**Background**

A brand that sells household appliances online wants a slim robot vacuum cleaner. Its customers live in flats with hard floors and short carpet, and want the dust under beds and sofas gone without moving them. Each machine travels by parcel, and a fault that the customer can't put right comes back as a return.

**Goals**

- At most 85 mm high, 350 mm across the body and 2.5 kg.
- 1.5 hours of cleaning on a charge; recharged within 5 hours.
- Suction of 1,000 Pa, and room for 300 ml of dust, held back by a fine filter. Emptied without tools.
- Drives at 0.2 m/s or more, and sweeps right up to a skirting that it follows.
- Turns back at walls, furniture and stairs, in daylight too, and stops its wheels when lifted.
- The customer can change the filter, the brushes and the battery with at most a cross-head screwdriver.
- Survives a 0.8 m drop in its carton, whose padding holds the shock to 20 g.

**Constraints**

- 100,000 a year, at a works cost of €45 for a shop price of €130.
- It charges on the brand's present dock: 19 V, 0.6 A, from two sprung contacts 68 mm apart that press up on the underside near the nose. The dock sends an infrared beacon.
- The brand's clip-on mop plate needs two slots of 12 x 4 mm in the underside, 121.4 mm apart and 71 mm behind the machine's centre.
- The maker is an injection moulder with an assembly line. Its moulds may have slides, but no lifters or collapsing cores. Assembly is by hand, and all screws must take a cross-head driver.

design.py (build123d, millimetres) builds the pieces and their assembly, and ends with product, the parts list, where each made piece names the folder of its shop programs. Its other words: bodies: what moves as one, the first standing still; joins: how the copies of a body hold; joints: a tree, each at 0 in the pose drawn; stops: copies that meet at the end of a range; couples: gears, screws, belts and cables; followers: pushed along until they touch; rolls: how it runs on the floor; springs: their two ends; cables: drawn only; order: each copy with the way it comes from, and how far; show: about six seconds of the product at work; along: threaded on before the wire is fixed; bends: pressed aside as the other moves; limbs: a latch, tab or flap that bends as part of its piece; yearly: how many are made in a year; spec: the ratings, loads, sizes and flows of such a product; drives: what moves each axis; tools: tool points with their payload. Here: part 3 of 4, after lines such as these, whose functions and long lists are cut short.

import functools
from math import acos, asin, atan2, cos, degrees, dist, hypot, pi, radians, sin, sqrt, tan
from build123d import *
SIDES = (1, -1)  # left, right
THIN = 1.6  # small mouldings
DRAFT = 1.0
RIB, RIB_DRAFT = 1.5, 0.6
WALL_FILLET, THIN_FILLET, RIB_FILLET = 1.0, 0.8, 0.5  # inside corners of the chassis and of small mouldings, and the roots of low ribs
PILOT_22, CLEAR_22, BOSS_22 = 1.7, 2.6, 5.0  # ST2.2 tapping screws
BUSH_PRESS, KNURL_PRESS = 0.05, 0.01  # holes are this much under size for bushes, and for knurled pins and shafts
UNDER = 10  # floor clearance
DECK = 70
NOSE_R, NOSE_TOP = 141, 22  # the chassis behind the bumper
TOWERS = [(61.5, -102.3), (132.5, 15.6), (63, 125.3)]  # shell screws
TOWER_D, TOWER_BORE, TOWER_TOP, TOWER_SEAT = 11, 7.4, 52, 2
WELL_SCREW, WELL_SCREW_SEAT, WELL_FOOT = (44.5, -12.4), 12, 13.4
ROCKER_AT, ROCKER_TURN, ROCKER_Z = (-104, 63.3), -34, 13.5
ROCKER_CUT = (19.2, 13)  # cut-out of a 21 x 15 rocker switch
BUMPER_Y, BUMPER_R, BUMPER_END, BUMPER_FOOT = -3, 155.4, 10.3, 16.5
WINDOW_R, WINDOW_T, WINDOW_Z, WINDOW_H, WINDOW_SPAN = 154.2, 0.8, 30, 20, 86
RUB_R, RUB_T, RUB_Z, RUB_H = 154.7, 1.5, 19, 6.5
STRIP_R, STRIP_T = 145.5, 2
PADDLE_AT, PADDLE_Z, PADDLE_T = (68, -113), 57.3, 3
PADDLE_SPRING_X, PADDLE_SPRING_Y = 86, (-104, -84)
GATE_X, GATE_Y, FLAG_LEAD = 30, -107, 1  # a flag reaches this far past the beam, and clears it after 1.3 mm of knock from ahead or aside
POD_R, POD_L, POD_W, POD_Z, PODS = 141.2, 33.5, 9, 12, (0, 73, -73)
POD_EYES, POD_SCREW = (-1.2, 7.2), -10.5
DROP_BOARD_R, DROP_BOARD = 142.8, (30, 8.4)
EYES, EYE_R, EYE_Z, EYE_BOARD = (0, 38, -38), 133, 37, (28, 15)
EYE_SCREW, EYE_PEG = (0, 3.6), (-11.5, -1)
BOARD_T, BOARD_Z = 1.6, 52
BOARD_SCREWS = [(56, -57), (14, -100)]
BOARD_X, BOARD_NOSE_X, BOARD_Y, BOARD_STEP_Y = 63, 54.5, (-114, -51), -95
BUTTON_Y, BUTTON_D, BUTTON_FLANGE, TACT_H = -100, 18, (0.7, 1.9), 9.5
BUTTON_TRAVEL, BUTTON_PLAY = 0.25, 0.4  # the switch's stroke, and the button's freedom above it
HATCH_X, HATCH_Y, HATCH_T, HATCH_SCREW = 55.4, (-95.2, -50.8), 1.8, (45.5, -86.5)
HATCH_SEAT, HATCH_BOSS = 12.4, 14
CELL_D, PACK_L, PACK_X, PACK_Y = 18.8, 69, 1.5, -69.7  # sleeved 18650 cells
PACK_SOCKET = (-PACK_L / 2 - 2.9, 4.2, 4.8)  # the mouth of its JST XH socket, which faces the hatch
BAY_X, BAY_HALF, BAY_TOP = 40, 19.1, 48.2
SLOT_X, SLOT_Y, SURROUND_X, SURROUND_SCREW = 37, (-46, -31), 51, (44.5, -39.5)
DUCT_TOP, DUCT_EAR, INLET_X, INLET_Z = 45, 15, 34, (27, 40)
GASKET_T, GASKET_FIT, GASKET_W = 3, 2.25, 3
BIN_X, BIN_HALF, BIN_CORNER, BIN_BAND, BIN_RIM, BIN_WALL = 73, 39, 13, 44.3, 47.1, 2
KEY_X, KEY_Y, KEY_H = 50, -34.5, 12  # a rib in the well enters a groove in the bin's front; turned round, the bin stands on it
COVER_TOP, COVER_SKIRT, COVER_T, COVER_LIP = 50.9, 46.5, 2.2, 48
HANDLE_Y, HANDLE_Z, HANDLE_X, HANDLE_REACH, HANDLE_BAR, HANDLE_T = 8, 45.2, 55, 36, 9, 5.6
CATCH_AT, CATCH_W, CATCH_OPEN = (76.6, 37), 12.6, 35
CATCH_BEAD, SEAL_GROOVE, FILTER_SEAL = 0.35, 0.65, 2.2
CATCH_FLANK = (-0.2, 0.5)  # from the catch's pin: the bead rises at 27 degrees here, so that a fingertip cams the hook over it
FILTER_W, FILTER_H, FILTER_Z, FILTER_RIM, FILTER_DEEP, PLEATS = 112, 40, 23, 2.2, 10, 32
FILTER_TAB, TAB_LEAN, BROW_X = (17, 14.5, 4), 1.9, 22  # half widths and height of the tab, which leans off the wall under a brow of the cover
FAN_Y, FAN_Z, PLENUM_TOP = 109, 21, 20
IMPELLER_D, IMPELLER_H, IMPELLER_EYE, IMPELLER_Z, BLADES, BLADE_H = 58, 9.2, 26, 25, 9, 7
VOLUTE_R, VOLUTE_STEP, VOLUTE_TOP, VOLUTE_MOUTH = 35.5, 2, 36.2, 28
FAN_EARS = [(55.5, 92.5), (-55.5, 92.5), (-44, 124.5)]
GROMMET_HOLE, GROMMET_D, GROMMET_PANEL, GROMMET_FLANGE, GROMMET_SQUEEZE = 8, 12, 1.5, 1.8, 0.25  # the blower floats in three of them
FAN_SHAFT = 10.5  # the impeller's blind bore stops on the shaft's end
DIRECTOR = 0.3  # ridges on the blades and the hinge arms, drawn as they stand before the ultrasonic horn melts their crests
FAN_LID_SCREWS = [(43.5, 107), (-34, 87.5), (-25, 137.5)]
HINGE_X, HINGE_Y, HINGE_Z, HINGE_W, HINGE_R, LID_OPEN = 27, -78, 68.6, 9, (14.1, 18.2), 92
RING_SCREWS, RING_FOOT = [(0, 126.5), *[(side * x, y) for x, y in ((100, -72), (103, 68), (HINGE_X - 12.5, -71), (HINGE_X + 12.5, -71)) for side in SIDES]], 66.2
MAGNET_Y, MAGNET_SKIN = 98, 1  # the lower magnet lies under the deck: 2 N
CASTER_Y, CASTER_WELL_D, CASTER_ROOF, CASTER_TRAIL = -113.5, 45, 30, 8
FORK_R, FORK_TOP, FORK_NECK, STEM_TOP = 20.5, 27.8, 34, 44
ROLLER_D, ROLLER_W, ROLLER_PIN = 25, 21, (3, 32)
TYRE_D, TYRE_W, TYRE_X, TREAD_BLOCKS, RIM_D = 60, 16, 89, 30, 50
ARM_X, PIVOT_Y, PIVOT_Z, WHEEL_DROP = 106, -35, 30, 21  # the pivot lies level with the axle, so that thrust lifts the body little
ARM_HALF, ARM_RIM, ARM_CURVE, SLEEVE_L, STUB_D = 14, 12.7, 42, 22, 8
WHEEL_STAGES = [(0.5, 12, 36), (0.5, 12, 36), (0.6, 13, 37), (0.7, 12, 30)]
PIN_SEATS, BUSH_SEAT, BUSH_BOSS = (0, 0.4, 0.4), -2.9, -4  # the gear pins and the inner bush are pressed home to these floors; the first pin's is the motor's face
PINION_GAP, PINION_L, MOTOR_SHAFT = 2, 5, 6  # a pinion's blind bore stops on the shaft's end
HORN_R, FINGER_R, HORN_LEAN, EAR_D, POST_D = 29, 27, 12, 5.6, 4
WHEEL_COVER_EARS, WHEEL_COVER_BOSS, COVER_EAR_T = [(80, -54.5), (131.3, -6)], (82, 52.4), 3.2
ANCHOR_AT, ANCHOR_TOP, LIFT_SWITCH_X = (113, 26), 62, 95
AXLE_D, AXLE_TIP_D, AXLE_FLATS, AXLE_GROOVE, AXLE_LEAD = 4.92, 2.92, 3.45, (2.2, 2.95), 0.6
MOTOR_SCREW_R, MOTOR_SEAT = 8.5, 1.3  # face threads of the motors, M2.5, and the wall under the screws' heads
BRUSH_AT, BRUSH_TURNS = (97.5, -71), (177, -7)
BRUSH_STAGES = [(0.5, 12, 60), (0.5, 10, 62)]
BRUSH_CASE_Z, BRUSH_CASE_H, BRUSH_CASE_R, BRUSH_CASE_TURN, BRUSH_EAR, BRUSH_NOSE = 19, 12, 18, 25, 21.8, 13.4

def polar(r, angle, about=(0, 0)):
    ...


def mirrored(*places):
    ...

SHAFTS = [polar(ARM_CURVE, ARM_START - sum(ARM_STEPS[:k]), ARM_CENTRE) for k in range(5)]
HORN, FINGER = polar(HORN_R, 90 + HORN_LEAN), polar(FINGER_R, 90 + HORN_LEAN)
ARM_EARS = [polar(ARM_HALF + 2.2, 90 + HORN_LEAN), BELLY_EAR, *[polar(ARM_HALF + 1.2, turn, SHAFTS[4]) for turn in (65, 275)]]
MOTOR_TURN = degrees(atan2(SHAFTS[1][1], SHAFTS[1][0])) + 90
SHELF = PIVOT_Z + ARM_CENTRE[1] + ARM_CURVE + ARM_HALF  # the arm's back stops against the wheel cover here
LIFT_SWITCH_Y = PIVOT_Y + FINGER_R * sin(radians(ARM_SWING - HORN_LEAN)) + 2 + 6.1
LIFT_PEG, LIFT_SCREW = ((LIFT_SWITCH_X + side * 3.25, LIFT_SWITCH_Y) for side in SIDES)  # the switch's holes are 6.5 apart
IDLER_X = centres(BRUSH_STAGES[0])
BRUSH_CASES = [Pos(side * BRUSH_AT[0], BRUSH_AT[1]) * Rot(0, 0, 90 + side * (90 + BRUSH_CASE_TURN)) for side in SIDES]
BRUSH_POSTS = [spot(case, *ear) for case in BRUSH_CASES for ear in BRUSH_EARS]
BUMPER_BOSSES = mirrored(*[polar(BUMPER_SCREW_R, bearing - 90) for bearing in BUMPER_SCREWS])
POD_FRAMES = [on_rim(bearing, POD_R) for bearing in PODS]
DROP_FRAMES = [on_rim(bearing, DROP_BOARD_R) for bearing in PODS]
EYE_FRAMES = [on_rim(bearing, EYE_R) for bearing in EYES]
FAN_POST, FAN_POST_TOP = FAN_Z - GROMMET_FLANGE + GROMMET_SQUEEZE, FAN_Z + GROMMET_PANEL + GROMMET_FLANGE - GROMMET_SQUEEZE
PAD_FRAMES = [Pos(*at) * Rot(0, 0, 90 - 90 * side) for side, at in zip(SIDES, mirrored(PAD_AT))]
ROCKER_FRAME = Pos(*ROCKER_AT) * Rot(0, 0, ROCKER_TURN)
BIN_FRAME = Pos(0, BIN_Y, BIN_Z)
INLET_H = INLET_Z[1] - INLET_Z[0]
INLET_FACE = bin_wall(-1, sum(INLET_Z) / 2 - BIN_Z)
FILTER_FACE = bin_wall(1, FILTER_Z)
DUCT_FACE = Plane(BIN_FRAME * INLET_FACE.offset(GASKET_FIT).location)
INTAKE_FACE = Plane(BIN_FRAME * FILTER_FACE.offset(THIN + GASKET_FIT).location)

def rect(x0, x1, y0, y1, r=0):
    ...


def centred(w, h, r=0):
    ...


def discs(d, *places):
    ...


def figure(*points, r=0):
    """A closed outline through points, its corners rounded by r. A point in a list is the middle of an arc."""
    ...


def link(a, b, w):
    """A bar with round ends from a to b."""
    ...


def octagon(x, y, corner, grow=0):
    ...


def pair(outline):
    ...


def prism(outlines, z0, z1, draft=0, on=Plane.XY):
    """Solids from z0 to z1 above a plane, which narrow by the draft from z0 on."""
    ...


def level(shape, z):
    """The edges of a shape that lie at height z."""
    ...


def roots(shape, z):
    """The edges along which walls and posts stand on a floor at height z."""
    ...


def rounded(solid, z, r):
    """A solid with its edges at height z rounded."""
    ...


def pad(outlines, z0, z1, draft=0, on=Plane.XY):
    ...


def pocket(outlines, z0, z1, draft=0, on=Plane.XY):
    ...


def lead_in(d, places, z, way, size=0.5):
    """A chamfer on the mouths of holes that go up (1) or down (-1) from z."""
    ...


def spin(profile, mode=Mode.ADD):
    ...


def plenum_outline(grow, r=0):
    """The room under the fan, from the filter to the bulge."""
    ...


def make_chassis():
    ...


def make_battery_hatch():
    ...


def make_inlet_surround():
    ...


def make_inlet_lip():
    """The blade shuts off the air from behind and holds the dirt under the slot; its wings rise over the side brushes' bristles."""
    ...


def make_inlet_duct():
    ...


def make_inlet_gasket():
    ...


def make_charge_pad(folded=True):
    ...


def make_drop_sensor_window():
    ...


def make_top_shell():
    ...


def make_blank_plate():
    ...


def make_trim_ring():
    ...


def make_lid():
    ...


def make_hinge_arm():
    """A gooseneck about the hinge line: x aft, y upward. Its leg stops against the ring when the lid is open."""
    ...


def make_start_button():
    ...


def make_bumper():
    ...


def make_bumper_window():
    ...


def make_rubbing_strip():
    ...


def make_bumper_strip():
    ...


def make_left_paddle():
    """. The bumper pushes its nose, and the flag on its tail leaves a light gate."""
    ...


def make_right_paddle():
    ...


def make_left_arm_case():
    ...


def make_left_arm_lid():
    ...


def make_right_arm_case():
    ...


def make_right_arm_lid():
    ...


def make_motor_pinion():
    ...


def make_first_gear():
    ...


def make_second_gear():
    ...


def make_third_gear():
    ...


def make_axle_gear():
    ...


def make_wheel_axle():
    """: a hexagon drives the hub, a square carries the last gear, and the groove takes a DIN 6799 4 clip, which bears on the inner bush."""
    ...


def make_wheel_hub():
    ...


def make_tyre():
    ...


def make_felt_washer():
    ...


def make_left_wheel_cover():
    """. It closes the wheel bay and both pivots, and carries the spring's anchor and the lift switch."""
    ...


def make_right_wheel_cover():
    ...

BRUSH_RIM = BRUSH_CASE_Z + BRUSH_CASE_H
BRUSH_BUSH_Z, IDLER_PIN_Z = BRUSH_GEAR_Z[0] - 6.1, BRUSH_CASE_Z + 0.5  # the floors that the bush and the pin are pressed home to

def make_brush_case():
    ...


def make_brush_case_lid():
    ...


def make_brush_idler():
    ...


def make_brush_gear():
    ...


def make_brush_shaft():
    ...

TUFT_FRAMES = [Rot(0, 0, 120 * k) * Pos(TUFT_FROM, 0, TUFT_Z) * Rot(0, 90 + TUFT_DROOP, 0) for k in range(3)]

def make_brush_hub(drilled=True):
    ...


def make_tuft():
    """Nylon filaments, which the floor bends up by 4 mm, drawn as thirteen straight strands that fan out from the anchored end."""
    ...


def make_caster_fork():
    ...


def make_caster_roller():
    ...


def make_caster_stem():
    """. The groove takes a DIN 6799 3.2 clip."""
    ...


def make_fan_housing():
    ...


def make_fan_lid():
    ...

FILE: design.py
def make_impeller():
    """Back plate, hub and nine blades that curve back from the way it turns, anticlockwise from above. The welded rotor is balanced to G6.3 by trimming the ring on its back."""
    r, eye, back = IMPELLER_D / 2, IMPELLER_EYE / 2, IMPELLER_H - 0.8
    spine = [(eye + 0.5, 0), (20.5, -48), (r - 0.8, -86)]
    edges = [[polar(radius + way * 0.75, angle) for radius, angle in spine] for way in SIDES]
    blade = figure(edges[0][0], list(edges[0][1]), edges[0][2], edges[1][2], list(edges[1][1]), edges[1][0])
    with BuildPart() as impeller:
        spin(figure((0, 1), (2.6, 1), (3.1, BLADE_H - 2), (5, BLADE_H), (r + 2, BLADE_H), (r + 2, IMPELLER_H), (r - 2, IMPELLER_H), (r - 2.5, back), (4.6, back), (4.2, IMPELLER_H), (0, IMPELLER_H)))
        pad([Rot(0, 0, 360 * k / BLADES) * blade for k in range(BLADES)], BLADE_H, 0, DRAFT)
        fillet(level(impeller, BLADE_H).filter_by(lambda edge: eye - 1 < hypot((edge @ 0).X, (edge @ 0).Y) < r), THIN_FILLET)
        add(prism(discs(IMPELLER_D), 0, IMPELLER_H), mode=Mode.INTERSECT)
        chamfer(impeller.edges().group_by(Axis.Z)[0], DIRECTOR)
        pocket(discs(2.3 - KNURL_PRESS), FAN_MOTOR_Z - FAN_SHAFT - IMPELLER_Z, IMPELLER_H)
        lead_in(2.3 - KNURL_PRESS, [(0, 0)], IMPELLER_H, -1, 0.3)
    return impeller.part


def make_impeller_shroud():
    """Its rim leads in the blades' tips, and centres it on them."""
    r, eye = IMPELLER_D / 2, IMPELLER_EYE / 2
    tips = r - 0.21
    with BuildPart() as shroud:
        spin(figure((eye - 0.3, -1.7), (eye + 1, -1.7), (eye + 1.6, -1.2), (r + 1.2, -1.2), (r + 1.2, 0.9), (tips + 0.3, 0.9), (tips, 0.5), (tips, 0), (eye - 0.3, 0)))
    return shroud.part


def make_fan_gasket():
    with BuildPart() as gasket:
        pad(plenum_outline(2.5) - plenum_outline(-1), 0, 1.5)
    return gasket.part


def make_filter_gasket():
    with BuildPart() as gasket:
        pad(centred(FILTER_W, FILTER_H, 3 + GASKET_W) - centred(FILTER_W - 2 * GASKET_W, FILTER_H - 2 * GASKET_W, 3), 0, GASKET_T)
    return gasket.part


# Dust bin, about the middle of its bottom

def bin_outline(grow):
    return octagon(BIN_X, BIN_HALF, BIN_CORNER, grow)


def filter_plug(grow):
    return centred(FILTER_W - 2 * FILTER_RIM + 2 * grow, FILTER_H - 2 * FILTER_RIM + 2 * grow, 4.5 + grow)


def key_groove(grow):
    return rect(KEY_X - 3 - grow, KEY_X + 3 + grow, -BIN_HALF - 5, KEY_Y + 1.4 + grow)


def bin_room():
    return rounded(prism(bin_outline(-BIN_WALL), BIN_RIM, BIN_WALL, DRAFT)[0], BIN_WALL, WALL_FILLET) - prism(key_groove(BIN_WALL), -1, KEY_H + 1 + BIN_WALL, 4)[0]


def make_bin():
    x, z = CATCH_AT
    lug = figure((BIN_X - 1, z - 5), (x + 1.2, z - 2.2), [x + 2.2, z - 1.3], (x + 2.5, z), (x + 2.6, BIN_BAND), (BIN_X - 1, BIN_BAND))
    with BuildPart() as box:
        pad(bin_outline(0), BIN_BAND, 0, DRAFT)
        fillet(box.faces().sort_by(Axis.Z)[0].edges(), 2)  # leads it past the gaskets
        pad(bin_outline(0), BIN_BAND, BIN_RIM)
        for side in SIDES:
            cheeks = [rect(side * 60, side * 90, way * (CATCH_W / 2 + 0.2), way * (CATCH_W / 2 + 2.7)) for way in SIDES]
            add([cheek & prism(pair(lug)[side < 0], -12, 12, on=Plane.XZ)[0] for cheek in prism(cheeks, BIN_BAND, 25, RIB_DRAFT)])
        add(bin_room(), mode=Mode.SUBTRACT)
        pocket(key_groove(0), -1, KEY_H + 1, 4)
        pocket(centred(2 * INLET_X, INLET_H, 4), 1, -3, on=INLET_FACE)
        pocket(filter_plug(0), 1, -3, on=FILTER_FACE)
        pocket(discs(2 - KNURL_PRESS, *mirrored(CATCH_AT)), -12, 12, on=Plane.XZ)
    return box.part


HANDLE_LUG_X, HANDLE_FLOOR = HANDLE_X - HANDLE_BAR / 2, HANDLE_Z - HANDLE_T / 2 - 0.2


def handle_recess(grow):
    return rect(-HANDLE_X - 0.5 - grow, HANDLE_X + 0.5 + grow, HANDLE_Y - HANDLE_REACH - 3.5 - grow, HANDLE_Y + 4 + grow, 1.5 + grow)


def make_bin_cover():
    under = COVER_TOP - COVER_T
    with BuildPart() as cover:
        pad(bin_outline(1.8), COVER_SKIRT, COVER_TOP, DRAFT)
        fillet(cover.faces().sort_by(Axis.Z)[-1].edges(), 1)
        x, (foot, crest) = CATCH_AT[0], CATCH_FLANK  # the catches ride up a ramp on each lip and over its bead, which the seal presses into their hooks
        lip = figure((BIN_X, COVER_SKIRT), (x + 2.1, COVER_SKIRT), (x + 2.1, COVER_LIP - 0.6), (x + crest + 0.2, COVER_LIP + CATCH_BEAD), (x + crest, COVER_LIP + CATCH_BEAD), (x + foot, COVER_LIP), (BIN_X, COVER_LIP))
        pad(pair(lip), -CATCH_W / 2, CATCH_W / 2, on=Plane.XZ)
        pad(pair(rect(BIN_X - 3.2, BIN_X - 0.6, -CATCH_W / 2 - 3, CATCH_W / 2 + 3, 1)), COVER_TOP, COVER_TOP + 0.7, 20)  # thumb rests
        brow = prism(rect(-BROW_X - 2, BROW_X + 2, BIN_HALF - 4, BIN_HALF + 6), COVER_TOP - 1.2, COVER_TOP + 0.8, 45)[0]
        add(brow & prism(bin_outline(1.8), COVER_SKIRT, COVER_TOP + 1, DRAFT)[0])
        add(rounded(prism(bin_outline(0.2), COVER_SKIRT, under + SEAL_GROOVE)[0], under + SEAL_GROOVE, THIN_FILLET), mode=Mode.SUBTRACT)
        pad(bin_outline(-3.6), under + SEAL_GROOVE, under)  # leaves a groove for the seal
        pocket(rect(-BROW_X, BROW_X, BIN_HALF - 2.5, BIN_HALF + 6), COVER_SKIRT, under + SEAL_GROOVE, 20)  # lets a finger behind the filter's tab
        add(rounded(prism(handle_recess(THIN), under, HANDLE_FLOOR - THIN, DRAFT)[0], HANDLE_FLOOR - THIN, THIN + THIN_FILLET))
        fillet(roots(cover, under), THIN_FILLET)
        add(rounded(prism(handle_recess(0.15), COVER_TOP, HANDLE_FLOOR, DRAFT)[0], HANDLE_FLOOR, THIN_FILLET), mode=Mode.SUBTRACT)
        lug = figure((HANDLE_Y - 2.6, HANDLE_FLOOR), (HANDLE_Y + 2.6, HANDLE_FLOOR), (HANDLE_Y + 2.5, HANDLE_Z), [HANDLE_Y, HANDLE_Z + 2.5], (HANDLE_Y - 2.5, HANDLE_Z))
        for side in SIDES:
            add(prism(lug, -60, 60, on=Plane.YZ)[0] & prism(rect(side * (HANDLE_LUG_X - 1.7), side * (HANDLE_LUG_X + 1.7), -20, 20), HANDLE_FLOOR, COVER_TOP, DRAFT)[0])
        pocket(discs(2 - KNURL_PRESS, (HANDLE_Y, HANDLE_Z)), -60, 60, on=Plane.YZ)
    return cover.part


def make_bin_seal():
    """. The bin's rim squeezes it by a quarter."""
    with BuildPart() as seal:
        pad(bin_outline(0) - bin_outline(-3.4), 0, 3)
    return seal.part


def make_bin_handle():
    """About its pivots, lying folded toward the nose."""
    x, reach, bar, half = HANDLE_X, HANDLE_REACH, HANDLE_BAR, HANDLE_T / 2

    def bow(inset):
        return rect(inset - x, x - inset, inset - reach, 40, 17 - inset)

    with BuildPart() as handle:
        pad(bow(0), 0, half)
        pad(bow(0), 0, -half)
        pocket(bow(bar), -half, half)
        add(prism(rect(-50, 0, -half, half) + discs(HANDLE_T), -60, 60, on=Plane.YZ), mode=Mode.INTERSECT)
        pocket(pair(rect(HANDLE_LUG_X - 1.9, HANDLE_LUG_X + 1.9, -4.4, 5)), -half, half)
        y0, y1, pitch = 1.7 - reach, bar - 1.7 - reach, 7.6
        cells = [figure((at - 2.7, y0), (at + 2.7, y0), (at, y1 - 1.4)) for at in (pitch * (k + 0.5) for k in range(5))]
        cells += [figure((at - 2.7, y1), (at, y0 + 1.4), (at + 2.7, y1)) for at in (pitch * (k + 1) for k in range(4))]
        channel = (bow(1.7) - bow(bar - 1.7)) & rect(39.5, 60, -50, -6.5)
        hollows = [side for cell in cells + [channel] for side in pair(cell)]
        pocket(hollows, half, 0.9)
        pocket(hollows, -half, -0.9)
        pocket(discs(2.2), -60, 60, on=Plane.YZ)
    return handle.part


def make_bin_catch():
    """About its pin: x outward, y upward."""
    hook, (foot, crest) = COVER_LIP - CATCH_AT[1], CATCH_FLANK
    with BuildSketch() as side:
        add(figure((0.5, 0), (2.4, 0), (4.2, hook - 2.5), (4.2, hook + 1), (5.8, hook + 2.9), (4.8, hook + 3.8), (2.6, hook + 2.2), (-1.6, hook + 1.8), (-1.6, hook + 0.85), (foot - 0.3, hook), (foot - 0.05, hook),
                   (crest + 0.05, hook + CATCH_BEAD + 0.05), (2.4, hook + CATCH_BEAD + 0.05), (2.4, hook - 2.3)))
        add(link((0, 0), (0.2, -5.5), 1.6))  # this heel meets the bin when the catch is open
        Circle(2.6)
    with BuildPart() as catch:
        pad(side.sketch, 0, CATCH_W / 2, RIB_DRAFT)
        pad(side.sketch, 0, -CATCH_W / 2, RIB_DRAFT)
        pocket(discs(2.1), -CATCH_W, CATCH_W)
    return catch.part


def make_inlet_flap():
    """. Glued along its top edge; the air lifts it, and it keeps the dust in when the bin is out."""
    with BuildPart() as flap:
        pad(rect(-INLET_X - 2, INLET_X + 2, -INLET_H / 2 - 2, INLET_H / 2 + 7, 2), 0, 0.5)
    return flap.part


def filter_tab():
    (root, tip, high), top = FILTER_TAB, FILTER_H / 2
    return figure((-root, top - 1), (root, top - 1), (tip, top + high), (-tip, top + high))


def make_filter_frame():
    top, high = FILTER_H / 2, FILTER_TAB[2]
    lean = figure((top - 1, 0), (top + 0.3, 0), (top + high, TAB_LEAN), (top + high, TAB_LEAN + THIN), (top + 0.3, THIN), (top - 1, THIN))
    with BuildPart() as frame:
        pad(centred(FILTER_W, FILTER_H, 5), 0, THIN)
        chamfer(frame.faces().sort_by(Axis.Z)[-1].edges(), 0.6)  # leads it past the gasket
        add(prism(lean, -30, 30, on=Plane.YZ)[0] & prism(filter_tab(), 0, 5)[0])
        pad(filter_plug(-FILTER_SEAL), 0, -FILTER_DEEP, RIB_DRAFT)
        fillet(roots(frame, 0), THIN_FILLET)
        pocket(filter_plug(-FILTER_SEAL - THIN), -FILTER_DEEP, 0, RIB_DRAFT)
        pocket(centred(FILTER_W - 15, FILTER_H - 13, 1.2), 0, THIN)
        pocket(centred(FILTER_W - 9, FILTER_H - 8.6, 2.5), THIN - 0.5, THIN)
    return frame.part


def make_filter_seal():
    """. Squeezed by a quarter in the bin's opening, it seals the filter and holds it there."""
    with BuildPart() as seal:
        pad(filter_plug(3 - FILTER_SEAL) - filter_plug(-FILTER_SEAL), 0, BIN_WALL)
    return seal.part


def make_filter_pleats():
    inset = FILTER_SEAL + THIN + 0.12
    half, high, deep, t = FILTER_W / 2 - FILTER_RIM - inset - 0.08, FILTER_H / 2 - FILTER_RIM - inset, FILTER_DEEP - 0.4, 0.9
    folds = [(-half + half * k / PLEATS, -(deep - t) * (k % 2)) for k in range(2 * PLEATS + 1)]
    with BuildPart() as pleats:
        pad(figure(*folds, *[(x, z - t) for x, z in folds[::-1]]), -high, high, on=Plane.XZ)
        pad(centred(2 * half, 1.4).moved(Pos(0, high / 2)), 0, -2)  # the glue bead that spaces the folds
        add(prism(filter_plug(-inset), 0, -FILTER_DEEP), mode=Mode.INTERSECT)
    return pleats.part


def make_filter_mesh():
    with BuildPart() as mesh:
        pad(filter_plug(-FILTER_SEAL - 0.4), 0, 0.3)
    return mesh.part


# Boards

def main_board_outline():
    front, back = BOARD_Y
    side = [(BOARD_NOSE_X, front), (BOARD_NOSE_X, BOARD_STEP_Y), (BOARD_X, BOARD_STEP_Y), (BOARD_X, back), (HINGE_X + 5.2, back), (HINGE_X + 5.2, HINGE_Y - 4), (HINGE_X - 5.2, HINGE_Y - 4), (HINGE_X - 5.2, back)]
    return [*side, *[(-x, y) for x, y in side[::-1]]]


def board(outline, holes):
    with BuildPart() as plate:
        pad(outline, 0, BOARD_T)
        pocket([discs(d, at) for d, at in holes], 0, BOARD_T)
    return plate.part


MAIN_BOARD_HOLES = [(3.2, at) for at in mirrored(*BOARD_SCREWS)]
DROP_BOARD_HOLES = [(2.5, (-POD_SCREW, DROP_BOARD_R - POD_R))]
EYE_BOARD_HOLES = [(2.5, EYE_SCREW), (2, EYE_PEG)]


def make_main_board():
    return board(figure(*main_board_outline(), r=1.5), MAIN_BOARD_HOLES)


def make_drop_sensor_board():
    return board(centred(*DROP_BOARD, 1.5), DROP_BOARD_HOLES)


def make_proximity_board():
    return board(centred(*EYE_BOARD, 1.5), EYE_BOARD_HOLES)


def make_battery_cushion():
    with BuildPart() as cushion:
        pad(centred(50, 10, 1), 0, 2)
    return cushion.part


# Bought parts

def tapping_screw(d, length):
    """Pan head, cross recess."""
    r, high = 0.95 * d, 0.83 * d
    with BuildPart() as screw:
        spin(figure((0, -length), (0.1 * d, -length), (d / 2, 0.8 * d - length), (d / 2, 0), (r, 0), (r, 0.5 * high), [0.88 * r, 0.8 * high], (0.64 * r, high), (0, high)))
        pocket(centred(d, 0.22 * d) + centred(0.22 * d, d), high, 0.45 * high)
    return screw.part


def make_motor_screw():
    with BuildPart() as screw:
        spin(figure((0, -4), (0.95, -4), (1.25, -3.7), (1.25, 0), (2.5, 0), (2.5, 0.9), [2.15, 1.6], (1.45, 2.1), (0, 2.1)))
        pocket(centred(2.5, 0.55) + centred(0.55, 2.5), 2.1, 1)
    return screw.part


def dowel(d, length):
    with BuildPart() as pin:
        pad(discs(d), 0, length)
        chamfer(pin.edges().filter_by(GeomType.CIRCLE), d / 10)
    return pin.part


def sleeve(bore, outside, length):
    with BuildPart() as ring:
        pad(discs(outside) - discs(bore), 0, length)
    return ring.part


def make_fan_grommet():
    with BuildPart() as grommet:
        pad(discs(GROMMET_D), -GROMMET_FLANGE, GROMMET_PANEL + GROMMET_FLANGE)
        chamfer(grommet.edges().filter_by(GeomType.CIRCLE), 0.6)
        pocket(discs(GROMMET_D + 1) - discs(GROMMET_HOLE), 0, GROMMET_PANEL)
        pocket(discs(BOSS_22), -GROMMET_FLANGE, GROMMET_PANEL + GROMMET_FLANGE)
    return grommet.part


def make_magnet():
    with BuildPart() as magnet:
        pad(discs(6), 0, 2)
        chamfer(magnet.edges().filter_by(GeomType.CIRCLE), 0.15)
    return magnet.part


def e_clip(groove, outside, thickness):
    with BuildPart() as clip:
        pad(discs(outside) - discs(groove) - rect(0, outside, -0.42 * groove, 0.42 * groove), 0, thickness)
    return clip.part


def motor_can(d, length, boss, shaft):
    """Face on z = 0, shaft toward +z, two M2.5 threads along x."""
    add(rounded(prism(discs(d), 0, -length)[0], 0, 1))
    pad(discs(boss), 0, 1.5)
    pocket(discs(shaft + 0.04), 2, -length - 4)
    pocket(discs(2.5, *mirrored((MOTOR_SCREW_R, 0))), 0, -3.5)


def make_wheel_motor():
    """Size 370, with its encoder board, Hall sensors and socket on the tail."""
    with BuildPart() as motor:
        motor_can(24.4, 30.8, 6.4, 2)
        pad(discs(7) - discs(2.04), -30.8, -32)
        pad(discs(21) - discs(2.04), -32, -33.2)
        pad([Rot(0, 0, turn) * rect(7.6, 9.2, -2, 2) for turn in (0, 180)], -33.2, -36.6)
        pad(rect(-6.5, 6.5, 7.6, 12.1), -32, -38)
    return motor.part


def make_wheel_motor_shaft():
    with BuildPart() as shaft:
        pad(discs(2), -37, MOTOR_SHAFT)
        chamfer(shaft.edges().group_by(Axis.Z)[-1], 0.2)
        pad(discs(13), -34.2, -37)  # the encoder's magnet
    return shaft.part


def make_brush_motor():
    """Size 500, flat."""
    with BuildPart() as motor:
        motor_can(32, 19.5, 6.4, 2)
        pad(discs(7), -19.5, -21)
        pad(pair(rect(10.8, 11.2, -1.2, 1.2)), -19.5, -22.5)
    return motor.part

def make_fan_motor():
    with BuildPart() as motor:
        motor_can(28, 23, 10, 2.3)
        pad(discs(9), -23, -24)
        pad(rect(-5, 5, 13, 17), -18.5, -23)
    return motor.part


def motor_shaft(d, inside, out):
    with BuildPart() as shaft:
        pad(discs(d), -inside, out)
        chamfer(shaft.edges().group_by(Axis.Z)[-1], 0.2)
    return shaft.part


def make_battery_pack():
    """Three cells in a sleeved triangular bundle; the protection board and the socket lie on one end."""
    r, up = CELL_D / 2, CELL_D * sqrt(3) / 2
    corners = [(-r + 0.15, 0), (r - 0.15, 0), (0, up)]
    section = figure(*corners) + [link(corners[k - 1], corners[k], CELL_D) for k in range(3)]
    with BuildPart() as pack:
        pad(section, -PACK_L / 2, PACK_L / 2, on=Plane.YZ)
        x, y, z = PACK_SOCKET
        pad(rect(x - 2.9, -PACK_L / 2, y - 5, y + 5), z, z + 7)
    return pack.part


def make_rocker_housing():
    """21 x 15 panel switch: the rim seats on z = 0."""
    with BuildPart() as housing:
        pad(centred(21, 15, 1), 0, 2)
        pad(centred(ROCKER_CUT[0] - 0.3, ROCKER_CUT[1] - 0.3), 0, -12.5)
        pad(pair(figure((9.4, -1.8), (10.1, -2.1), (9.4, -8.1))), -2.9, 2.9, on=Plane.XZ)
        pocket(centred(16.9, 11.3), -4.6, 2)
        pocket(discs(1.3, (0, 1)), -6.1, 6.1, on=Plane.XZ)
        pad([rect(x - 0.4, x + 0.4, -2.4, 2.4) for x in (0, 7)], -12.5, -20)
    return housing.part


def make_rocker():
    with BuildPart() as rocker:
        pad(Pos(0, 1) * Rot(0, 0, -10) * (discs(16.6) & figure((0, 1.3), (8.3, 2.8), (8.3, -2), (-8.3, -2), (-8.3, 2.8))), -5.5, 5.5, on=Plane.XZ)
        pad(discs(1.2, (0, 1)), -6.05, 6.05, on=Plane.XZ)
    return rocker.part


LEVER_HINGE = (-5.4, 5.3)


def make_lift_switch():
    """13 x 6 microswitch, about the middle between its holes and the middle of its thickness."""
    with BuildPart() as case:
        pad(rect(-6.4, 6.4, -1.5, 5), -2.9, 2.9)
        pad([rect(x - 0.25, x + 0.25, -5, -1.5) for x in (-5.08, 0, 5.08)], -0.6, 0.6)
        pocket(discs(2, *mirrored((3.25, 0))), -3, 3)
        pad(discs(2.2, LEVER_HINGE), -2.9, 2.9)
        pocket(discs(1.3, LEVER_HINGE), -2.1, 2.1)
        pocket(discs(2.4, LEVER_HINGE), -1.7, 1.7)
    return case.part


def make_lift_lever():
    with BuildPart() as lever:
        pad(discs(1.2, LEVER_HINGE), -2.05, 2.05)
        pad(Pos(*LEVER_HINGE) * Rot(0, 0, 12.5) * rect(0, 10.8, -0.15, 0.15), -1.6, 1.6)
    return lever.part


def make_light_gate():
    """Slotted optical switch with a 5 mm gap."""
    with BuildPart() as gate:
        pad(centred(13.6, 6.2), 0, 8.5)
        pocket(centred(5, 7), 2.6, 9)
    return gate.part


def make_tact_switch():
    with BuildPart() as case:
        pad(centred(6, 6), 0, 3.5)
        pocket(discs(3.6), 1.4, 3.5)
    return case.part


def make_tact_plunger():
    with BuildPart() as plunger:
        pad(discs(3.5), 1.4 + BUTTON_TRAVEL, TACT_H)
    return plunger.part


def coil(outer, wire, length):
    return sleeve(outer - 2 * wire, outer, length)


ARM_SPRING_ENDS = Vector(ANCHOR_AT[0], PIVOT_Y + HORN[0] - POST_D / 2 - 0.8, PIVOT_Z + HORN[1]), Vector(ANCHOR_AT[0], ANCHOR_AT[1] + BOSS_22 / 2 + 0.8, PIVOT_Z + HORN[1])
ARM_SPRING = dict(wire=0.7, outer=7, active_coils=48, free_length=46, fitted_length=round(ARM_SPRING_ENDS[1].Y - ARM_SPRING_ENDS[0].Y, 1), ends="hooks")
PADDLE_SPRING = dict(wire=0.6, outer=7, active_coils=11, free_length=27.5, fitted_length=PADDLE_SPRING_Y[1] - PADDLE_SPRING_Y[0], ends="closed")  # 3.4 N, or 2.2 N at the nose


def make_arm_spring():
    """Its hooks go round the arm's post and the cover's anchor: 5.5 N, or 3.1 N at the tyre. The arm stays on its stop up to 5 N of thrust, which is more than the rated torque gives."""
    return coil(ARM_SPRING["outer"], ARM_SPRING["wire"], ARM_SPRING["fitted_length"])


def make_paddle_spring():
    return coil(PADDLE_SPRING["outer"], PADDLE_SPRING["wire"], PADDLE_SPRING["fitted_length"])


# Where things stand

ARM_FRAMES = {side: Plane((side * ARM_X, PIVOT_Y, PIVOT_Z), x_dir=(0, 1, 0), z_dir=(side, 0, 0)).location for side in SIDES}
FLIP = Rot(180, 0, 0)


def on_arm(side, at, z=0, turn=0):
    return ARM_FRAMES[side] * Pos(at[0], side * at[1], z) * Rot(0, 0, side * turn)


def meshed(turn, own, other, toward):
    """How a gear of 'other' teeth stands, if it lies in the direction 'toward' from one of 'own' teeth that stands at 'turn'."""
    return toward + 180 + (180 - (turn - toward) * own) / other


GEAR_TURNS = [0]
for (_, pinion, wheel), here, there in zip(WHEEL_STAGES, SHAFTS, SHAFTS[1:]):
    GEAR_TURNS.append(meshed(GEAR_TURNS[-1], pinion, wheel, degrees(atan2(there[1] - here[1], there[0] - here[0]))))
OUTPUT_TURNS = [turn - 90 - side * (90 + BRUSH_CASE_TURN) for side, turn in zip(SIDES, BRUSH_TURNS)]
IDLER_TURNS = [meshed(turn, BRUSH_STAGES[1][2], BRUSH_STAGES[1][1], 0) for turn in OUTPUT_TURNS]
PINION_TURNS = [meshed(turn, BRUSH_STAGES[0][2], BRUSH_STAGES[0][1], 180) for turn in IDLER_TURNS]
BRUSH_FRAMES = [case * Rot(0, 0, turn) for case, turn in zip(BRUSH_CASES, OUTPUT_TURNS)]
BRUSH_MOTOR_Z, FAN_MOTOR_Z, BOARD_TOP = BRUSH_RIM + THIN, VOLUTE_TOP + 1.8, BOARD_Z + BOARD_T
LIFT_FRAMES = [Pos(side * LIFT_SWITCH_X, LIFT_SWITCH_Y, SHELF + THIN + 2.9) * (FLIP if side > 0 else Rot(0, 0, 180)) for side in SIDES]
ROCKER_PLACE = ROCKER_FRAME * Pos(0, 0, ROCKER_Z) * FLIP
BUMPER_FRAME, CASTER_FRAME = Pos(0, BUMPER_Y), Pos(0, CASTER_Y)
FILTER_PLACE, FLAP_PLACE = BIN_FRAME * FILTER_FACE.location, BIN_FRAME * INLET_FACE.offset(-BIN_WALL - (BIN_RIM - BIN_BAND) * sin(radians(DRAFT)) - 0.5).location
CATCH_FRAMES = [BIN_FRAME * Rot(0, 0, 90 - side * 90) * Pos(CATCH_AT[0], 0, CATCH_AT[1]) * Rot(90, 0, 0) for side in SIDES]
PACK_FRAME = Pos(PACK_X, PACK_Y, UNDER + HATCH_T + CELL_D / 2)
SPRING_Z = PADDLE_Z + PADDLE_T / 2
ALONG_X, ALONG_Y = Rot(0, 90, 0), Rot(-90, 0, 0)

# The main board's JST sockets: place, turn, series and ways. Each kind of lead has a plug of its own, so that none fits where it would do harm.
SOCKET_PITCH = {"XH": 2.5, "EH": 2.5, "PH": 2, "ZH": 1.5}
SOCKETS = {"battery": (-46, -55, 0, "XH", 3), "rocker": (-36.3, -57, 90, "XH", 2), "fan": (42.5, -55, 0, "XH", 4), "dock": (-12, -110, 0, "EH", 2),
           "front drop": (12.5, -110, 0, "PH", 4), "front eye": (0, -110, 0, "PH", 5)}
for side, hand in zip(SIDES, ("left", "right")):
    SOCKETS |= {f"{hand} wheel": (side * 59, -69.5, 90, "PH", 6), f"{hand} lift": (side * 59, -81.5, 90, "ZH", 2), f"{hand} brush": (side * 59, -89.5, 90, "PH", 2),
                f"{hand} drop": (side * 47, -98, 0, "PH", 4), f"{hand} eye": (side * 46, -105.5, 0, "PH", 5)}
DROP_WIRES, EYE_WIRES = (-13, -0.4), (8.5, 4.2)  # the sockets of the small boards

# Screws, by the step at which they go in
SCREWS = {
    "Body screw": {  # ST2.9 x 9.5
        "brush cases": [Pos(*at, BRUSH_MOTOR_Z) for at in BRUSH_POSTS],
        "wheel covers": [Pos(*at, PIVOT_Z + COVER_EAR_T) for at in mirrored(*WHEEL_COVER_EARS)],
        "wheel covers, below": [Pos(*at, PIVOT_Z - TOWER_SEAT) * FLIP for at in mirrored(WHEEL_COVER_BOSS)],
        "main board": [Pos(*at, BOARD_TOP) for at in mirrored(*BOARD_SCREWS)],
        "shell": [Pos(*at, TOWER_TOP - TOWER_SEAT) * FLIP for at in mirrored(*TOWERS)],
        "hatch": [Pos(*at, HATCH_SEAT) * FLIP for at in mirrored(HATCH_SCREW)]},
    "Well screw": {"well": [Pos(*at, WELL_SCREW_SEAT) * FLIP for at in mirrored(WELL_SCREW)]},  # 2.5 x 6.5
    "Switch screw": {"lift switches": [Pos(*at, SHELF + THIN + 5.8) for at in mirrored(LIFT_SCREW)]},  # 1.9 x 10
    "Small screw": {  # ST2.2 x 6.5
        "left arm": [on_arm(1, at, ARM_RIM + THIN) for at in ARM_EARS],
        "right arm": [on_arm(-1, at, ARM_RIM + THIN) for at in ARM_EARS],
        "anchors": [Pos(*at, ANCHOR_TOP + 0.5) for at in mirrored(ANCHOR_AT)],
        "duct": [Pos(*at, DUCT_EAR + THIN) for at in mirrored(SURROUND_SCREW)],
        "drop sensors": [frame * Pos(POD_SCREW, 0, NOSE_TOP + BOARD_T) for frame in POD_FRAMES],
        "proximity boards": [frame * Pos(*EYE_SCREW, EYE_Z + BOARD_T) for frame in EYE_FRAMES],
        "fan lid": [Pos(*at, FAN_MOTOR_Z) for at in FAN_LID_SCREWS],
        "fan": [Pos(*at, FAN_POST_TOP + 0.8) for at in FAN_EARS],
        "paddles": [Pos(*at, PADDLE_Z - 0.6) * FLIP for at in mirrored(PADDLE_AT)],
        "ring": [Pos(*at, RING_FOOT - THIN) * FLIP for at in RING_SCREWS],
        "strip": [BUMPER_FRAME * Pos(*at, BUMPER_FOOT - STRIP_T + 0.5) * FLIP for at in BUMPER_BOSSES]},
    "Motor screw": {  # M2.5 x 4
        "left wheel motor": [on_arm(1, polar(way * MOTOR_SCREW_R, MOTOR_TURN), MOTOR_SEAT) for way in SIDES],
        "right wheel motor": [on_arm(-1, polar(way * MOTOR_SCREW_R, MOTOR_TURN), MOTOR_SEAT) for way in SIDES],
        "left brush motor": [BRUSH_CASES[0] * Pos(0, way * MOTOR_SCREW_R, BRUSH_MOTOR_Z - MOTOR_SEAT) * FLIP for way in SIDES],
        "right brush motor": [BRUSH_CASES[1] * Pos(0, way * MOTOR_SCREW_R, BRUSH_MOTOR_Z - MOTOR_SEAT) * FLIP for way in SIDES],
        "fan motor": [Pos(way * MOTOR_SCREW_R, FAN_Y, FAN_MOTOR_Z - MOTOR_SEAT) * FLIP for way in SIDES]},
}


def places(kind, shape):
    return [place * shape for step in SCREWS[kind].values() for place in step]


def screws(step):
    """The names of the screws that go in at that step."""
    return [f"{kind}-{k}" for kind, steps in SCREWS.items() for k, name in enumerate((name for name, row in steps.items() for _ in row), 1) if name == step]


def copies(name, count, first=1):
    return [f"{name}-{k}" for k in range(first, first + count)]


def xyz(frame, *at):
    return [round(v, 3) for v in (frame * Pos(*at)).position]


if __name__ == "__main__":
    made = functools.cache(lambda make, *sizes: make(*sizes))
    assembly = Compound(children=[
        Location() * make_chassis(),  # Chassis-1
        Location() * make_top_shell(),  # Top shell-1
        Location() * make_blank_plate(),  # Blank plate-1
        Location() * make_trim_ring(),  # Trim ring-1
        Location() * make_lid(),  # Lid-1
        *[Plane.YZ.offset(side * HINGE_X).location * Pos(HINGE_Y, HINGE_Z) * made(make_hinge_arm) for side in SIDES],  # Hinge arm
        *[Pos(side * HINGE_X - 9, HINGE_Y, HINGE_Z) * ALONG_X * made(dowel, 2.5, 18) for side in SIDES],  # Hinge pin
        *[Pos(0, MAGNET_Y, z) * made(make_magnet) for z in (DECK - MAGNET_SKIN - 2, DECK + 0.2)],  # Lid magnet
        Pos(0, BUTTON_Y, DECK) * make_start_button(),  # Start button-1
        BUMPER_FRAME * make_bumper(),  # Bumper-1
        BUMPER_FRAME * make_bumper_strip(),  # Bumper strip-1
        BUMPER_FRAME * Pos(0, 0, WINDOW_Z) * make_bumper_window(),  # Bumper window-1
        BUMPER_FRAME * Pos(0, 0, RUB_Z) * make_rubbing_strip(),  # Rubbing strip-1
        Pos(*PADDLE_AT, PADDLE_Z) * make_left_paddle(),  # Left paddle-1
        Pos(-PADDLE_AT[0], PADDLE_AT[1], PADDLE_Z) * make_right_paddle(),  # Right paddle-1
        *[Pos(side * PADDLE_SPRING_X, PADDLE_SPRING_Y[0], SPRING_Z) * ALONG_Y * made(make_paddle_spring) for side in SIDES],  # Paddle spring
        *[Pos(side * GATE_X, GATE_Y, BOARD_TOP) * made(make_light_gate) for side in SIDES],  # Light gate
        Location() * make_battery_hatch(),  # Battery hatch-1
        PACK_FRAME * make_battery_pack(),  # Battery pack-1
        Pos(0, PACK_Y, BAY_TOP - 2) * make_battery_cushion(),  # Battery cushion-1
        *[frame * Pos(0, 0, UNDER + 0.3) * made(make_charge_pad) for frame in PAD_FRAMES],  # Charge pad
        ROCKER_PLACE * make_rocker_housing(),  # Main switch-1
        ROCKER_PLACE * make_rocker(),  # Main switch rocker-1
        Location() * make_inlet_surround(),  # Inlet surround-1
        Location() * make_inlet_lip(),  # Inlet lip-1
        Location() * make_inlet_duct(),  # Inlet duct-1
        DUCT_FACE.location * Pos(0, 0, -GASKET_T) * make_inlet_gasket(),  # Inlet gasket-1
        Pos(0, 0, BOARD_Z) * make_main_board(),  # Main board-1
        Pos(0, BUTTON_Y, BOARD_TOP) * make_tact_switch(),  # Start switch-1
        Pos(0, BUTTON_Y, BOARD_TOP) * make_tact_plunger(),  # Start switch plunger-1
        *[frame * Pos(0, 0, NOSE_TOP + BOARD_T) * Rot(0, 180, 0) * made(make_drop_sensor_board) for frame in DROP_FRAMES],  # Drop sensor board
        *[frame * Pos(x, 0, POD_Z) * made(make_drop_sensor_window) for frame in POD_FRAMES for x in POD_EYES],  # Drop sensor window
        *[frame * Pos(0, 0, EYE_Z) * made(make_proximity_board) for frame in EYE_FRAMES],  # Proximity board
        CASTER_FRAME * make_caster_fork(),  # Caster fork-1
        CASTER_FRAME * Pos(0, CASTER_TRAIL, ROLLER_D / 2) * ALONG_X * make_caster_roller(),  # Caster roller-1
        CASTER_FRAME * Pos(-ROLLER_PIN[1] / 2, CASTER_TRAIL, ROLLER_D / 2) * ALONG_X * dowel(*ROLLER_PIN),  # Caster pin-1
        CASTER_FRAME * Pos(0, 0, FORK_TOP - 1.8) * make_caster_stem(),  # Caster stem-1
        CASTER_FRAME * Pos(0, 0, STEM_TOP + 0.22) * e_clip(3.2, 7, 0.6),  # Caster clip-1
        ARM_FRAMES[1] * make_left_arm_case(),  # Left arm case-1
        ARM_FRAMES[1] * make_left_arm_lid(),  # Left arm lid-1
        ARM_FRAMES[-1] * make_right_arm_case(),  # Right arm case-1
        ARM_FRAMES[-1] * make_right_arm_lid(),  # Right arm lid-1
        *[on_arm(side, (0, 0), 0, MOTOR_TURN) * Rot(0, 0, 90 - side * 90) * made(make_wheel_motor) for side in SIDES],  # Wheel motor
        *[on_arm(side, (0, 0)) * made(make_wheel_motor_shaft) for side in SIDES],  # Wheel motor shaft
        *[on_arm(side, (0, 0), PINION_GAP, GEAR_TURNS[0]) * made(make_motor_pinion) for side in SIDES],  # Motor pinion
        *[on_arm(side, SHAFTS[1], 0, GEAR_TURNS[1]) * made(make_first_gear) for side in SIDES],  # First gear
        *[on_arm(side, SHAFTS[2], 0, GEAR_TURNS[2]) * made(make_second_gear) for side in SIDES],  # Second gear
        *[on_arm(side, SHAFTS[3], 0, GEAR_TURNS[3]) * made(make_third_gear) for side in SIDES],  # Third gear
        *[on_arm(side, SHAFTS[4], 0, GEAR_TURNS[4]) * made(make_axle_gear) for side in SIDES],  # Axle gear
        *[on_arm(side, at, seat) * made(dowel, 2, 14) for side in SIDES for at, seat in zip(SHAFTS[1:], PIN_SEATS)],  # Gear pin
        *[on_arm(side, SHAFTS[4], 0, GEAR_TURNS[4]) * made(make_wheel_axle) for side in SIDES],  # Wheel axle
        *[on_arm(side, SHAFTS[4], BUSH_SEAT) * made(sleeve, 5, 9, 5) for side in SIDES],  # Inner axle bush
        *[on_arm(side, SHAFTS[4], ARM_RIM) * made(sleeve, 3, 6, 4) for side in SIDES],  # Outer axle bush
        *[on_arm(side, SHAFTS[4], BUSH_BOSS - 1.5) * made(make_felt_washer) for side in SIDES],  # Felt washer
        *[on_arm(side, SHAFTS[4], AXLE_GROOVE[0] + 0.02) * made(e_clip, 4, 9, 0.7) for side in SIDES],  # Axle clip
        *[on_arm(side, SHAFTS[4], TYRE_X - ARM_X, GEAR_TURNS[4]) * made(make_wheel_hub) for side in SIDES],  # Wheel hub
        *[on_arm(side, SHAFTS[4], TYRE_X - ARM_X, GEAR_TURNS[4]) * made(make_tyre) for side in SIDES],  # Tyre
        Location() * make_left_wheel_cover(),  # Left wheel cover-1
        Location() * make_right_wheel_cover(),  # Right wheel cover-1
        *[Pos(side * ARM_SPRING_ENDS[0].X, ARM_SPRING_ENDS[0].Y, ARM_SPRING_ENDS[0].Z) * ALONG_Y * made(make_arm_spring) for side in SIDES],  # Arm spring
        *[frame * made(make_lift_switch) for frame in LIFT_FRAMES],  # Lift switch
        *[frame * made(make_lift_lever) for frame in LIFT_FRAMES],  # Lift switch lever
        *[case * made(make_brush_case) for case in BRUSH_CASES],  # Brush case
        *[case * made(make_brush_case_lid) for case in BRUSH_CASES],  # Brush case lid
        *[case * Pos(0, 0, BRUSH_MOTOR_Z) * Rot(0, 0, 90) * FLIP * made(make_brush_motor) for case in BRUSH_CASES],  # Brush motor
        *[case * Pos(0, 0, BRUSH_MOTOR_Z) * FLIP * made(motor_shaft, 2, 19, MOTOR_SHAFT) for case in BRUSH_CASES],  # Brush motor shaft
        *[case * Pos(0, 0, BRUSH_MOTOR_Z - PINION_GAP) * Rot(0, 0, turn) * FLIP * made(make_motor_pinion) for case, turn in zip(BRUSH_CASES, PINION_TURNS)],  # Motor pinion
        *[case * Pos(IDLER_X, 0) * Rot(0, 0, turn) * made(make_brush_idler) for case, turn in zip(BRUSH_CASES, IDLER_TURNS)],  # Brush idler
        *[case * Pos(IDLER_X, 0, IDLER_PIN_Z) * made(dowel, 2, 12) for case in BRUSH_CASES],  # Idler pin
        *[case * Pos(0, 0, BRUSH_BUSH_Z) * made(sleeve, 6, 10, 6) for case in BRUSH_CASES],  # Brush bush
        *[frame * made(make_brush_gear) for frame in BRUSH_FRAMES],  # Brush gear
        *[frame * made(make_brush_shaft) for frame in BRUSH_FRAMES],  # Brush shaft
        *[frame * made(make_brush_hub) for frame in BRUSH_FRAMES],  # Brush hub
        *[frame * tuft * made(make_tuft) for frame in BRUSH_FRAMES for tuft in TUFT_FRAMES],  # Bristle tuft
        Location() * make_fan_housing(),  # Fan housing-1
        Location() * make_fan_lid(),  # Fan lid-1
        Pos(0, FAN_Y, FAN_MOTOR_Z) * FLIP * make_fan_motor(),  # Fan motor-1
        Pos(0, FAN_Y, FAN_MOTOR_Z) * FLIP * motor_shaft(2.3, 22, FAN_SHAFT),  # Fan motor shaft-1
        Pos(0, FAN_Y, IMPELLER_Z) * make_impeller(),  # Impeller-1
        Pos(0, FAN_Y, IMPELLER_Z) * make_impeller_shroud(),  # Impeller shroud-1
        Pos(0, 0, FAN_Z - 1.5) * make_fan_gasket(),  # Fan gasket-1
        *[Pos(*at, FAN_Z) * made(make_fan_grommet) for at in FAN_EARS],  # Fan grommet
        INTAKE_FACE.location * Pos(0, 0, -GASKET_T) * make_filter_gasket(),  # Filter gasket-1
        BIN_FRAME * make_bin(),  # Bin-1
        BIN_FRAME * make_bin_cover(),  # Bin cover-1
        BIN_FRAME * Pos(0, 0, COVER_TOP - COVER_T + SEAL_GROOVE - 3) * make_bin_seal(),  # Bin seal-1
        BIN_FRAME * Pos(0, HANDLE_Y, HANDLE_Z) * make_bin_handle(),  # Bin handle-1
        *[BIN_FRAME * Pos(side * (HANDLE_X - 3) - 6, HANDLE_Y, HANDLE_Z) * ALONG_X * made(dowel, 2, 12) for side in SIDES],  # Handle pin
        *[frame * made(make_bin_catch) for frame in CATCH_FRAMES],  # Bin catch
        *[frame * Pos(0, 0, -9) * made(dowel, 2, 18) for frame in CATCH_FRAMES],  # Catch pin
        FLAP_PLACE * make_inlet_flap(),  # Inlet flap-1
        FILTER_PLACE * make_filter_frame(),  # Filter frame-1
        FILTER_PLACE * Pos(0, 0, -BIN_WALL) * make_filter_seal(),  # Filter seal-1
        FILTER_PLACE * make_filter_pleats(),  # Filter pleats-1
        FILTER_PLACE * Pos(0, 0, -FILTER_DEEP - 0.3) * make_filter_mesh(),  # Filter mesh-1
        *[Pos(*at, z) * made(sleeve, 3.2, 7, 0.5) for where, z in ((mirrored(ANCHOR_AT), ANCHOR_TOP), (mirrored(PADDLE_AT), PADDLE_Z - 0.6)) for at in where],  # Washer
        *[Pos(*at, FAN_POST_TOP) * made(sleeve, 3.2, 9, 0.8) for at in FAN_EARS],  # Fan washer
        *places("Body screw", tapping_screw(2.9, 9.5)),  # Body screw
        *places("Well screw", tapping_screw(2.5, 6.5)),  # Well screw
        *places("Switch screw", tapping_screw(1.9, 10)),  # Switch screw
        *places("Small screw", tapping_screw(2.2, 6.5)),  # Small screw
        *places("Motor screw", make_motor_screw()),  # Motor screw
    ])

BLACK, TURQUOISE, ORANGE, SMOKE, NATURAL = "#3b383f plastic", "#2cc9dc paint", "#ffb000 plastic", "#2b2624 plastic", "#ece8dc plastic"
MADE = [
    ("ABS", BLACK, ["Chassis", "Top shell", "Blank plate", "Bumper", "Bumper strip", "Battery hatch", "Inlet surround", "Inlet duct", "Left wheel cover", "Right wheel cover", "Fan housing", "Fan lid"]),
    ("ABS", "black plastic", ["Left arm case", "Left arm lid", "Right arm case", "Right arm lid", "Wheel hub", "Brush case lid", "Start button"]),
    ("ABS", TURQUOISE, ["Trim ring", "Lid"]),
    ("ABS", "#12303c plastic", ["Hinge arm"]),
    ("PC", SMOKE, ["Bin", "Bin cover", "Bin catch"]),
    ("ABS", ORANGE, ["Bin handle", "Filter frame", "Brush hub"]),
    ("ABS", "dark grey plastic", ["Impeller", "Impeller shroud"]),
    ("acetal (POM)", NATURAL, ["Motor pinion", "Second gear", "Axle gear", "Brush gear"]),
    ("acetal (POM)", "black plastic", ["Caster fork", "Caster roller", "Brush case", "Left paddle", "Right paddle"]),
    ("PA6", NATURAL, ["First gear", "Third gear", "Brush idler"]),
    ("TPE", "#85838a rubber", ["Tyre"]),
    ("rubber EPDM", "black rubber", ["Inlet lip", "Inlet flap", "Rubbing strip"]),
    ("foam", "dark grey foam", ["Inlet gasket", "Filter gasket", "Fan gasket", "Bin seal", "Filter seal", "Battery cushion"]),  # all seals are closed-cell; the two gaskets that the bin slides past are soft EPDM sponge (ASTM D1056 2A0) faced with slip film
    ("felt", "grey felt", ["Felt washer"]),
    ("PC", "#1c1a22 plastic", ["Bumper window"]),
    ("PC", "clear", ["Drop sensor window"]),
    ("brass C260", "nickel", ["Charge pad"]),
    ("cold-heading steel C10C", "zinc steel", ["Wheel axle", "Brush shaft", "Caster stem"]),
    ("spring steel", "steel", ["Arm spring", "Paddle spring"]),
    ("FR4", "green", ["Main board", "Drop sensor board", "Proximity board"]),
]
FACE_THREADS = [{"male": False, "d": 2.5, "pitch": 0.45, "from": [side * MOTOR_SCREW_R, 0, 0], "to": [side * MOTOR_SCREW_R, 0, -3.5]} for side in SIDES]
WHEEL_MOTOR = "brushed DC motor 370, 12 V, 7000 rpm, 0.003 N m, stall 1.3 A, with knurled shaft, Hall encoder and suppression capacitors"
BRUSH_MOTOR = "brushed DC motor 500, flat, 12 V, 5600 rpm, 0.0012 N m, stall 0.5 A, with knurled shaft, suppression varistor, and leads with a JST PH plug"
FAN_MOTOR = "brushless DC motor 28 x 23, 12 V, 10 W, 15000 rpm, with knurled shaft, built-in driver and Hall sensor"
MAIN_SWITCH = "rectangular rocker switch 21 x 15, cut-out 19.2 x 13, 1-pole, 6 A"
LIFT_SWITCH = "subminiature microswitch with lever, 13 x 6, 3 A, with leads and a JST ZH plug"
START_SWITCH = "tactile switch 6 x 6 x 9.5, 1.6 N"


def bought(name, material, finish, grams, **more):
    return {"bought": name, "material": material, "finish": finish, "grams": grams, **more}


PIECES = {name: {"folder": name.lower().replace(" ", "_"), "material": material, "finish": finish} for material, finish, names in MADE for name in names} | {
    "Wheel motor": bought(WHEEL_MOTOR, "steel", "zinc steel", 56, threads=FACE_THREADS),
    "Wheel motor shaft": bought(WHEEL_MOTOR, "steel", "steel", 3),
    "Brush motor": bought(BRUSH_MOTOR, "steel", "zinc steel", 45, threads=FACE_THREADS),
    "Brush motor shaft": bought(BRUSH_MOTOR, "steel", "steel", 0.7),
    "Fan motor": bought(FAN_MOTOR, "steel", "zinc steel", 52, threads=FACE_THREADS),
    "Fan motor shaft": bought(FAN_MOTOR, "steel", "steel", 1.1),
    "Battery pack": bought("lithium-ion battery pack 3S 18650, 10.8 V 3.0 Ah, with protection board and thermistor", "steel", "blue plastic", 150),
    "Main switch": bought(MAIN_SWITCH, "pa66", "black plastic", 2.8),
    "Main switch rocker": bought(MAIN_SWITCH, "pa66", "black plastic", 0.9),
    "Lift switch": bought(LIFT_SWITCH, "pbt", "black plastic", 0.5),
    "Lift switch lever": bought(LIFT_SWITCH, "stainless steel 301", "stainless steel", 0.1),
    "Start switch": bought(START_SWITCH, "pa66", "black plastic", 0.25),
    "Start switch plunger": bought(START_SWITCH, "pa66", "black plastic", 0.08),
    "Light gate": bought("slotted optical sensor ITR9608, 5 mm gap, 3.3 V", "PC", "black plastic", 0.6),
    "Bristle tuft": bought("nylon bristle tuft, 0.2 mm filament", "PA6", "black plastic", 0.5, flexible=True),
    "Filter pleats": bought("pleated HEPA filter paper, 32 folds", "paper", "white paper", 4),
    "Filter mesh": bought("nylon filter mesh, 0.2 mm", "fabric", "white fabric", 0.4),
    "Inner axle bush": bought("sintered bronze bush 5 x 9 x 5", "sintered bronze", "bronze", 1.5),
    "Outer axle bush": bought("sintered bronze bush 3 x 6 x 4", "sintered bronze", "bronze", 0.6),
    "Brush bush": bought("sintered bronze bush 6 x 10 x 6", "sintered bronze", "bronze", 2),
    "Gear pin": bought("steel pin 2 x 14, knurled at one end", "steel", "steel", 0.34),
    "Idler pin": bought("steel pin 2 x 12, knurled at one end", "steel", "steel", 0.3),
    "Handle pin": bought("steel pin 2 x 12, knurled in the middle", "steel", "steel", 0.3),
    "Catch pin": bought("steel pin 2 x 18, knurled at one end", "steel", "steel", 0.44),
    "Hinge pin": bought("steel pin 2.5 x 18, knurled in the middle", "steel", "steel", 0.7),
    "Caster pin": bought("steel pin 3 x 32", "steel", "steel", 1.8),
    "Fan grommet": bought("rubber grommet for an 8 mm hole, 8 x 5, 1.5 mm panel", "rubber", "black rubber", 0.5, flexible=True),
    "Fan washer": bought("large steel washer ISO 7093, 3.2 x 9 x 0.8", "steel", "zinc steel", 0.35),
    "Axle clip": {"bought": "DIN6799 4"}, "Caster clip": {"bought": "DIN6799 3.2"}, "Lid magnet": {"bought": "MAGNET 6x2"}, "Washer": {"bought": "ISO7089 M3"},
    "Motor screw": {"bought": "ISO7045 M2.5x4", "finish": "zinc steel"},  # with a nylon locking patch
    "Body screw": {"bought": "TAPPING 2.9x9.5", "finish": "zinc steel"},
    "Well screw": {"bought": "TAPPING 2.5x6.5", "finish": "zinc steel"},
    "Switch screw": {"bought": "TAPPING 1.9x10", "finish": "zinc steel"},
    "Small screw": {"bought": "TAPPING 2.2x6.5", "finish": "zinc steel"},
}
PIECES["Charge pad"]["set"] = True
PIECES["Lid"]["inside"] = "#0a1420 plastic"

UP, DOWN, FORWARD, BACK, LEFT, RIGHT = [0, 0, 1], [0, 0, -1], [0, -1, 0], [0, 1, 0], [1, 0, 0], [-1, 0, 0]
# Teeth and pins are greased with PTFE grease before the cases are closed: four stages then pass three quarters of the motor's torque.
WHEEL_RATIOS = [wheel / pinion for _, pinion, wheel in WHEEL_STAGES]  # 64 to 1 in all
BRUSH_RATIOS = [wheel / pinion for _, pinion, wheel in BRUSH_STAGES]  # 31 to 1 in all


def hinge(name, on, at, axis, **more):
    return {"name": name, "type": "hinge", "on": on, "moves": name, "at": list(at), "axis": axis, **more}


def slide(name, on, at, axis, travel, **more):
    return {"name": name, "type": "slide", "on": on, "moves": name, "at": list(at), "axis": axis, "range": [0, travel], **more}


def put(names, way=None, travel=None, **more):
    return {"put": [names] if isinstance(names, str) else names, **({"from": list(way), "travel": travel} if way else {}), **more}


def group(name, *steps):
    return {"group": name, "steps": list(steps)}


def row(frame, count, pitch):
    """Terminals in a row along a frame's x."""
    return [(frame * Pos(pitch * (k - (count - 1) / 2), 0)).position for k in range(count)]


def socket_pins(socket, z):
    x, y, turn, series, ways = SOCKETS[socket]
    return row(Pos(x, y, BOARD_TOP + z) * Rot(0, 0, turn), ways, SOCKET_PITCH[series])


def core(d, colour, points, end="chassis"):
    bodies = ["chassis"] * (len(points) - 1) + [end]
    return {"d": d, "finish": f"{colour} plastic", "through": [[body, [round(v, 2) for v in point]] for body, point in zip(bodies, points)]}


def lead(socket, d, colours, out, way, terminals, end="chassis"):
    """The cores of one plug: they leave its socket upward and toward 'out', run bunched along 'way', and fan out to their terminals."""
    x, y, turn, _, ways = SOCKETS[socket]
    spine = [Vector(x, y, BOARD_TOP + 5), Vector(x + 1.5 * out[0], y + 1.5 * out[1], BOARD_TOP + 8.5), *map(Vector, way), sum(map(Vector, terminals), Vector()) / ways]
    across, sections = Vector(*polar(1, turn)), []
    for before, at, after in zip(spine, spine[1:], spine[2:]):
        along = (after - before).normalized()
        across = (across - along * across.dot(along)).normalized()
        sections.append(Plane(at, x_dir=across, z_dir=along))
    bunch = [polar(-d / 2 / sin(pi / ways), 180 * (k + k % 2) / ways * (-1) ** k) for k in range(ways)]
    return [core(d, colour, [pin, mouth, spine[1] + (mouth - spine[0]) * 0.85, *[section.from_local_coords(at) for section in sections[1:]], terminal], end)
            for colour, pin, mouth, at, terminal in zip(colours.split(), socket_pins(socket, 0), socket_pins(socket, 5), bunch, terminals)]


def drop_pins(k):
    return row(DROP_FRAMES[k] * Pos(-DROP_WIRES[0], DROP_WIRES[1], NOSE_TOP + BOARD_T) * Rot(0, 0, 90), 4, 1.25)


def eye_pins(k):
    return row(EYE_FRAMES[k] * Pos(*EYE_WIRES, EYE_Z + BOARD_T), 5, 1.25)
